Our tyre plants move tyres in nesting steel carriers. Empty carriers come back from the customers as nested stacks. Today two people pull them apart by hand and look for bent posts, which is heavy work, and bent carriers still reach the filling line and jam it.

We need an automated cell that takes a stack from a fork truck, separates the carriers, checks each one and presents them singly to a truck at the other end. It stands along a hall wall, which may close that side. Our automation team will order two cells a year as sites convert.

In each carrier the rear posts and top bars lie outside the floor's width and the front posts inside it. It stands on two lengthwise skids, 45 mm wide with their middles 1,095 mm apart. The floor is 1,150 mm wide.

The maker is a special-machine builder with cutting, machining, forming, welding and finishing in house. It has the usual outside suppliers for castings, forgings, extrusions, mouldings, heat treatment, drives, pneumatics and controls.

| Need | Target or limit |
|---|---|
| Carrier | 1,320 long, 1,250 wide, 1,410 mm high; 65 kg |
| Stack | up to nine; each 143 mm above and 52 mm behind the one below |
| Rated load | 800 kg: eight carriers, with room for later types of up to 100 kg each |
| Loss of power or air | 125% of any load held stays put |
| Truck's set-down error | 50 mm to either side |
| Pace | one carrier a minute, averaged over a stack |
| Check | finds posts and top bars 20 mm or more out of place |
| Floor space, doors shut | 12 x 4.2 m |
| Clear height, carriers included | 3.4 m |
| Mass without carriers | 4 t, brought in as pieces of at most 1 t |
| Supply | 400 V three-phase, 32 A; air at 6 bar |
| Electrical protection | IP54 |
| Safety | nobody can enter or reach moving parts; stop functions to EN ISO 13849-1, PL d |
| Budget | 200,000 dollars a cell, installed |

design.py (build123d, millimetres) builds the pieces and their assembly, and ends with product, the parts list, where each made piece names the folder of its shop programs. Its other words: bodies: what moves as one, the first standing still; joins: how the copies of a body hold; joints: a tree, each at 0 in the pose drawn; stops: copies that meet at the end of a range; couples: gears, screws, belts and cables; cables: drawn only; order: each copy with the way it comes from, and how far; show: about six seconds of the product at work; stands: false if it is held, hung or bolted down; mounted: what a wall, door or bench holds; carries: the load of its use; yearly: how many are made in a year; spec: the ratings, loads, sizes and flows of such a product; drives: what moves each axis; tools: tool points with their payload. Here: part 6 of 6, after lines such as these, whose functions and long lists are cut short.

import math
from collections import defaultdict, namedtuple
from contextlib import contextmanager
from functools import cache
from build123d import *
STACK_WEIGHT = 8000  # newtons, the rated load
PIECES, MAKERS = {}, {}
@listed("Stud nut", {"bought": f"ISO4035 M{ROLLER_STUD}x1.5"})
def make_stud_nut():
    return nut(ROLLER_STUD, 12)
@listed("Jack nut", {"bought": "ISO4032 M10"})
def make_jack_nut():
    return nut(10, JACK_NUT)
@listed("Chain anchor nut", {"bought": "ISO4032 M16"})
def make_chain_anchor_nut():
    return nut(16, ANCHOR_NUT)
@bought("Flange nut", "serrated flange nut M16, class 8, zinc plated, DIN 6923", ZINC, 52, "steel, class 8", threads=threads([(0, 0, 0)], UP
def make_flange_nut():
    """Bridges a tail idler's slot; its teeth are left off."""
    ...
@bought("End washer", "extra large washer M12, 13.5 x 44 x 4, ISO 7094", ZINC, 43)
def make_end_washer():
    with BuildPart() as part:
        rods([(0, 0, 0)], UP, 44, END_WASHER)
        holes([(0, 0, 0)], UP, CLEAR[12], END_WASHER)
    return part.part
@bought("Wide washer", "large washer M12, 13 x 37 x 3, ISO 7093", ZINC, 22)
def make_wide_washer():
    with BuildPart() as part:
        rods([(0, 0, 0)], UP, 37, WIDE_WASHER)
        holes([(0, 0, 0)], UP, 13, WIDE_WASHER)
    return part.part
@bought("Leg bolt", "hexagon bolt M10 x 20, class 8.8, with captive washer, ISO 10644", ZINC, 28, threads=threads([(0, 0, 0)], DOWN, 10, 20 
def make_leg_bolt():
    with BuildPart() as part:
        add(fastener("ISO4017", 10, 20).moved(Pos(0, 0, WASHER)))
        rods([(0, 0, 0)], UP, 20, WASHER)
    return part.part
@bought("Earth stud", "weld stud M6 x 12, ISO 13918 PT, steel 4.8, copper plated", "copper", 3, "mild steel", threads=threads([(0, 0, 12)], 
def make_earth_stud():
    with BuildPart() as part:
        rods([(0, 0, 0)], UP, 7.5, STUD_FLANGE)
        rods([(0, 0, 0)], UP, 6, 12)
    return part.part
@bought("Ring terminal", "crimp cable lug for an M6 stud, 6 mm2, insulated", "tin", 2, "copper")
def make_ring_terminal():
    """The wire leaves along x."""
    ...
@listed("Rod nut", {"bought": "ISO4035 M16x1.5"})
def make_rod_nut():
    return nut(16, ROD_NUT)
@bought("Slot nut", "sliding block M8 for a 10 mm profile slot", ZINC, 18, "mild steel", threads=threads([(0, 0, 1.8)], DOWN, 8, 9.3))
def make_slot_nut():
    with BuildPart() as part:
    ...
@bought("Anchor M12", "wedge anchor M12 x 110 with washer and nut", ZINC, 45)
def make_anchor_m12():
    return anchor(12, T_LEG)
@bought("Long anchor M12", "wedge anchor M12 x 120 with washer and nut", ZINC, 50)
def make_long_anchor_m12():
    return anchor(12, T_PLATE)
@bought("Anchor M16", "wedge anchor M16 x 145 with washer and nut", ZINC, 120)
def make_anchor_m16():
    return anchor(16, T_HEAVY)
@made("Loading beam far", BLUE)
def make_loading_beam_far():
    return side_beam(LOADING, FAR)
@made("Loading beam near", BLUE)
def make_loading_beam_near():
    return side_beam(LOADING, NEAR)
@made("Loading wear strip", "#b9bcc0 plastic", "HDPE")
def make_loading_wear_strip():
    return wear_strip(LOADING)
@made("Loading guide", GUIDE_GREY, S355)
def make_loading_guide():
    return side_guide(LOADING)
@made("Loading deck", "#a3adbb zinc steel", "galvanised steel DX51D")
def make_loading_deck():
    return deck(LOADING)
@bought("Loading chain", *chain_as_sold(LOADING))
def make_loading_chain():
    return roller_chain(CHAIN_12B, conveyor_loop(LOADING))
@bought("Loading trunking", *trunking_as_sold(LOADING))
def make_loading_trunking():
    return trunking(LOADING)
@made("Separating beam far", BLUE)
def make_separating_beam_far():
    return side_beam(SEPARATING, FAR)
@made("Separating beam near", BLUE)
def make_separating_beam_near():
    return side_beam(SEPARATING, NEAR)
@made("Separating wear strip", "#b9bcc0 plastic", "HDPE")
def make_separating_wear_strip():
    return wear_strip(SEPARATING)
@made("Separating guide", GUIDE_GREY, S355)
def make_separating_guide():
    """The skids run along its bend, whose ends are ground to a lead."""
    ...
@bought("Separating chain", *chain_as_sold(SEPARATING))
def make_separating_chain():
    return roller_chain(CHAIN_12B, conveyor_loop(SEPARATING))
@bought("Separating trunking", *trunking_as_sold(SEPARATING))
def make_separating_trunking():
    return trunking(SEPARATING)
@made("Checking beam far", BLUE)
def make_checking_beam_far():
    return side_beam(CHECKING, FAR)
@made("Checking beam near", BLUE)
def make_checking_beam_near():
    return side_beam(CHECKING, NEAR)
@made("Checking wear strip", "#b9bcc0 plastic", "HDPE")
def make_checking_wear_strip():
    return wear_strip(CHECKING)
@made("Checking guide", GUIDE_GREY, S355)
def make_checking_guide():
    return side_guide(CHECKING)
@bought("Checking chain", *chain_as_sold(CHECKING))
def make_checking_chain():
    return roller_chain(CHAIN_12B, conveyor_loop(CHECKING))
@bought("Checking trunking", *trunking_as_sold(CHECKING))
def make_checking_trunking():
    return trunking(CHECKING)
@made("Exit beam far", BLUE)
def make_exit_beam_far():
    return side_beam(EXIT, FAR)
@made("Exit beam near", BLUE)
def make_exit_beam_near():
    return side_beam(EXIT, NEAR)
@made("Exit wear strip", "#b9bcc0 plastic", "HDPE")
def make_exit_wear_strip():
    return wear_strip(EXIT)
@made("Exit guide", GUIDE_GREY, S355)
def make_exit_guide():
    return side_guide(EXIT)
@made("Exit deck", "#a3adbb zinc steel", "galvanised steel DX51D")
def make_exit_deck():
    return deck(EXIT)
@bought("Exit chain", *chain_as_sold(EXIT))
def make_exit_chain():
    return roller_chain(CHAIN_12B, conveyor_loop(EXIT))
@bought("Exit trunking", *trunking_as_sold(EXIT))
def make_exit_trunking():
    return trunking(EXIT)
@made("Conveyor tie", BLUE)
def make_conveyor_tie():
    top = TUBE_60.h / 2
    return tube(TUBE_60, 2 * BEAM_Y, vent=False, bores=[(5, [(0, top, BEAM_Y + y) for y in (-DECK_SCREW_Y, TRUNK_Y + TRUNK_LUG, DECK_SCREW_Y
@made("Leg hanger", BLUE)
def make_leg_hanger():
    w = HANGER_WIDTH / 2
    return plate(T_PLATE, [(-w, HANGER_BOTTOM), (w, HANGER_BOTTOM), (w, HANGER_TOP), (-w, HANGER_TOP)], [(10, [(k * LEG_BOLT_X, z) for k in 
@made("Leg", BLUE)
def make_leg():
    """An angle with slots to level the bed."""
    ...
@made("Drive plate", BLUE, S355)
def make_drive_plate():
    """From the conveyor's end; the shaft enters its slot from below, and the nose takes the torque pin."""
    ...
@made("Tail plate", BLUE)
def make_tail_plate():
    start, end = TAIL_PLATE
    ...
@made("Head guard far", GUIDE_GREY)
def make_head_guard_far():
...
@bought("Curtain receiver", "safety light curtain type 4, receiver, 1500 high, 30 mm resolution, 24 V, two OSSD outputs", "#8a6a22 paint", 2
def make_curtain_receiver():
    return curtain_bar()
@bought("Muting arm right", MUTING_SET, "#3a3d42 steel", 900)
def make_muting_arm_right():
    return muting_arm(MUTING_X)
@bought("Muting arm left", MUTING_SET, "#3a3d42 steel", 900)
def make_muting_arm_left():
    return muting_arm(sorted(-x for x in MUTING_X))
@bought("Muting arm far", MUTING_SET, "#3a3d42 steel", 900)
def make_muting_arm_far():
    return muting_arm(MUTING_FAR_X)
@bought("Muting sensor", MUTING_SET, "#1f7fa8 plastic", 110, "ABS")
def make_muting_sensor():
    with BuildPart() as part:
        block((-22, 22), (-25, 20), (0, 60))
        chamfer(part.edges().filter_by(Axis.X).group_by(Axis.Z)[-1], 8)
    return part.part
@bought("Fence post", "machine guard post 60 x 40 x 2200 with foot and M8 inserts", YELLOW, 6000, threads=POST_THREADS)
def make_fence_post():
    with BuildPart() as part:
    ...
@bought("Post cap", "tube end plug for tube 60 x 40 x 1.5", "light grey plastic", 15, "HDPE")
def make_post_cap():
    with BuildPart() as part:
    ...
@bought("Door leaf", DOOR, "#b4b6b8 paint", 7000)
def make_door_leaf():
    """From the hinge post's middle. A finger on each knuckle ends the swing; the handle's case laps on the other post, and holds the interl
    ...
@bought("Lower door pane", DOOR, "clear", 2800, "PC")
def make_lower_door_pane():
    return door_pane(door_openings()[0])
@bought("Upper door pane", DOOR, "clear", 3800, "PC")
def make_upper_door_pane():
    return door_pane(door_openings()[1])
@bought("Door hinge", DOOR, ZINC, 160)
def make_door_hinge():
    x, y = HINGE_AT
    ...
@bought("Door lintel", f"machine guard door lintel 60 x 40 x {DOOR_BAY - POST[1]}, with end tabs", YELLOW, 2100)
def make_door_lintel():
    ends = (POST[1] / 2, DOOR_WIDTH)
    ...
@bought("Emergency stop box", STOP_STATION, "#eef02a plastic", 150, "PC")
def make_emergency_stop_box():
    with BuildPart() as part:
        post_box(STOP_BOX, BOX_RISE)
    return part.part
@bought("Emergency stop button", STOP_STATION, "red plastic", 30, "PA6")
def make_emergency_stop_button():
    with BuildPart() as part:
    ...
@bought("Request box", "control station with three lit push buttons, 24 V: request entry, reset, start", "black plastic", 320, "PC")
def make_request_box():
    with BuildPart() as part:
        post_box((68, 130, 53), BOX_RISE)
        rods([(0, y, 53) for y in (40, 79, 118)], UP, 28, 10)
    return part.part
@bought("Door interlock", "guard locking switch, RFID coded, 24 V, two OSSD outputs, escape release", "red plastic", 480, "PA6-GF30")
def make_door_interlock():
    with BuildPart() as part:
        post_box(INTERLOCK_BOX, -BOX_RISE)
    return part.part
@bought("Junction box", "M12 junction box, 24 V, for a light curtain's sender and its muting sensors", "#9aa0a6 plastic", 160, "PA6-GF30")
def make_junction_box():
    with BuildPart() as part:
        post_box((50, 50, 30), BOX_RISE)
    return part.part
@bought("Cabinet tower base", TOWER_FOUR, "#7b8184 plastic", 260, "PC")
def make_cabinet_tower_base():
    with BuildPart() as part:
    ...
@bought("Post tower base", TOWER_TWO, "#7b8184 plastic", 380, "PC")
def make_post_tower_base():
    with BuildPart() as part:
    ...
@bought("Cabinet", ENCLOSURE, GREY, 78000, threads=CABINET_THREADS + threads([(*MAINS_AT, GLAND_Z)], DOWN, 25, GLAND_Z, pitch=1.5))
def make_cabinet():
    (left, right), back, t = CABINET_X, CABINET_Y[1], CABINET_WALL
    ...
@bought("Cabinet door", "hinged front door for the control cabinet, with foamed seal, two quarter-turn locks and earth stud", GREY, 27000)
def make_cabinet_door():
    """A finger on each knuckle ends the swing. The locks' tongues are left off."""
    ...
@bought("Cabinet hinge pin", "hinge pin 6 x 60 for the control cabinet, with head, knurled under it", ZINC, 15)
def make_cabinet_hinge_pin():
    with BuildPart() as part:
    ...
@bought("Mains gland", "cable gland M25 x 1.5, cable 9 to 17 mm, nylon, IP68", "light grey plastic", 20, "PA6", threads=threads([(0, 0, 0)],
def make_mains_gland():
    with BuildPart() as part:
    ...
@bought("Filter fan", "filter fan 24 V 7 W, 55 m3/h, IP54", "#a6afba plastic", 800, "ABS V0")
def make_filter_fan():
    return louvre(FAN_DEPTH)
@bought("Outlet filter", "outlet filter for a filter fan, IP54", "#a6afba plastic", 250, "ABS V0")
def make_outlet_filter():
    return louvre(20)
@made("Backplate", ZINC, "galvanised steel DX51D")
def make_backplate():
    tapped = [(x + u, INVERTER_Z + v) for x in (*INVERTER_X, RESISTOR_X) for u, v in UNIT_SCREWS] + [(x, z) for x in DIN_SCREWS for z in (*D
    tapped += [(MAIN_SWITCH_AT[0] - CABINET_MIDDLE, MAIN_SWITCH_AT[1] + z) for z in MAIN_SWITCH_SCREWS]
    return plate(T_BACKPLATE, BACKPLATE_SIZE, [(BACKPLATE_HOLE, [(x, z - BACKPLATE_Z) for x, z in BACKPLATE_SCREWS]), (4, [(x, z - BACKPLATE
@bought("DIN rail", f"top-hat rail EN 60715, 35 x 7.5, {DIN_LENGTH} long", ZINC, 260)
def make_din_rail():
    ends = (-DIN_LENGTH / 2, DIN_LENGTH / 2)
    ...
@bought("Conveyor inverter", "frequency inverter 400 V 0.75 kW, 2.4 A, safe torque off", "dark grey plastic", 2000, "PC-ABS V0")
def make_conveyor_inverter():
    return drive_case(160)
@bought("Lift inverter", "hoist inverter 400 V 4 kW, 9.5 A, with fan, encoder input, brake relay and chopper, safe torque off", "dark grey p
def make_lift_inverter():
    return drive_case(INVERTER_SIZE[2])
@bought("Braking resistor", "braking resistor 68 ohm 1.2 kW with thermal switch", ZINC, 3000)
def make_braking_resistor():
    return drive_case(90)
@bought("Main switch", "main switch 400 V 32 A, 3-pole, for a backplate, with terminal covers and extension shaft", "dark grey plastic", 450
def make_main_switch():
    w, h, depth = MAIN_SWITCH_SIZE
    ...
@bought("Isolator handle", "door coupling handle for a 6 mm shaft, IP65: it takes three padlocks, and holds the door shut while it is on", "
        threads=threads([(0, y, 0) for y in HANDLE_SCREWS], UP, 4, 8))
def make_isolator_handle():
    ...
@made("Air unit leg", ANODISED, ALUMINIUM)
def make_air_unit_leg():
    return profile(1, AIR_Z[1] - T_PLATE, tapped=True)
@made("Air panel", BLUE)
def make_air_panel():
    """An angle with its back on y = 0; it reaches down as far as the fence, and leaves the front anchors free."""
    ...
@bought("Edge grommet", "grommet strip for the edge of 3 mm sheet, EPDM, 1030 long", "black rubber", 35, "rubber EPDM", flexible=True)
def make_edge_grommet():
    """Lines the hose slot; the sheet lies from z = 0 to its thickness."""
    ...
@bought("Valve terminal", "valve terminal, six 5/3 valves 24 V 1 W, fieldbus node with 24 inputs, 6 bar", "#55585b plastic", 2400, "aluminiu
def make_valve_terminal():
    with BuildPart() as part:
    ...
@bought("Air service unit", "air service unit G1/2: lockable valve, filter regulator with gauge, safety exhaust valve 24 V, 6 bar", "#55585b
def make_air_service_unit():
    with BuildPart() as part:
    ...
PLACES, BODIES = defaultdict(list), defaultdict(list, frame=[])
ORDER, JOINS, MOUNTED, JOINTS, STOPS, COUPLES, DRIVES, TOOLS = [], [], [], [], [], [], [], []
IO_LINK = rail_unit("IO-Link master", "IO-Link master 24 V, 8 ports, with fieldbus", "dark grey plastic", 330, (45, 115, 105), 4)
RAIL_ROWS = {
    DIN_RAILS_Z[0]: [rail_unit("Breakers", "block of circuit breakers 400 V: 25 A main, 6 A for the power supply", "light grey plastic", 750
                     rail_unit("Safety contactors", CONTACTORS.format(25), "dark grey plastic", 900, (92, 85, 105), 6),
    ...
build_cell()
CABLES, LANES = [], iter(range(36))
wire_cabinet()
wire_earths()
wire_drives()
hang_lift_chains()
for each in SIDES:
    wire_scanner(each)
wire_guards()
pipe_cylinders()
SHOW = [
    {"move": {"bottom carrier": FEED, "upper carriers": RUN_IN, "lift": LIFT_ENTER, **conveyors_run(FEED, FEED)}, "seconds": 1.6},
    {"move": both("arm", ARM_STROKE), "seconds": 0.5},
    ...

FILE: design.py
product = {
    "name": "Separating and checking cell for nested tyre carriers",
    "yearly": 2,
    "pieces": PIECES,
    "bodies": BODIES,
    "joins": JOINS,
    "joints": JOINTS,
    "stops": STOPS,
    "couples": COUPLES,
    "drives": DRIVES,
    "tools": TOOLS,
    # Rails: 400 V three-phase, 25 A, from the works (5 x 6 mm2) through the main switch, whose handle is on the cabinet's door, the main
    # breaker and the safety contactors, and then through a breaker for each drive; 24 V, 10 A, from the power supply through eight
    # electronic fuses of 2 A (PLC and lamps, each IO-Link master, network, safety PLC, its extension, field sensors, valves and fan);
    # air at 6 bar through the service unit.
    # Motors: each conveyor (0.75 kW, 1.9 A) has a 6 A breaker, an inverter of 2.4 A and a shielded cable 4 x 1.5 mm2. The lift (3 kW,
    # 6.4 A) has a 16 A breaker, the hoist inverter of 9.5 A and a cable 4 x 2.5 mm2. Its encoder has a cable of its own, and so has its
    # brake (4 x 1.5 mm2), which is fed through both brake contactors and cut by them on the rectifier's AC and DC sides.
    # By its encoder the lift slows to 50 mm a second over the last 30 mm at each end of the working stroke.
    # Inputs of the PLC, through the terminals. Ports of the IO-Link masters (11 of 16): the ultrasonic sensors, eight
    # of them by the scanners' energy chains. The field cables take 160 of the terminals' 180 poles.
    # Inputs of the valve terminal: the switches of all ten cylinders. One valve works both arms, one both stops, and one each
    # side's pushers and each scanner.
    # Safe inputs (32 of 36): four stop buttons 8, door interlock 2, request box 3, curtains 4, muting eyes 4, the lift's limit
    # switches 4, its chain switches 4, mirror contacts 2, and the braking resistor's thermal switch 1, which acts as a stop.
    # Safe outputs (11 of 12): safe torque off of the lift 2 and of the conveyors 2, brake contactors 2, safety contactors 2,
    # exhaust valve 2, door lock 1. A stop drops all but the lock at once: the torque is off and
    # the brake falls in by its springs whatever the inverter does, and check valves keep the arms closed and the scanners up.
    # Earth: the supply's core ends on the earth terminals; the motors' cables carry theirs; cabinet, door, beds and portal each have a lead and a stud.
    "cables": CABLES,
    "order": ORDER,
    "show": SHOW,
    "stands": False,
    "mounted": MOUNTED,
    "carries": [{"on": [f"Catch-{k}" for k in range(1, 5)], "newtons": STACK_WEIGHT}],
    "spec": {"grams": 3_560_000, "volts": 400, "watts": 6500, "ip": 54},
}
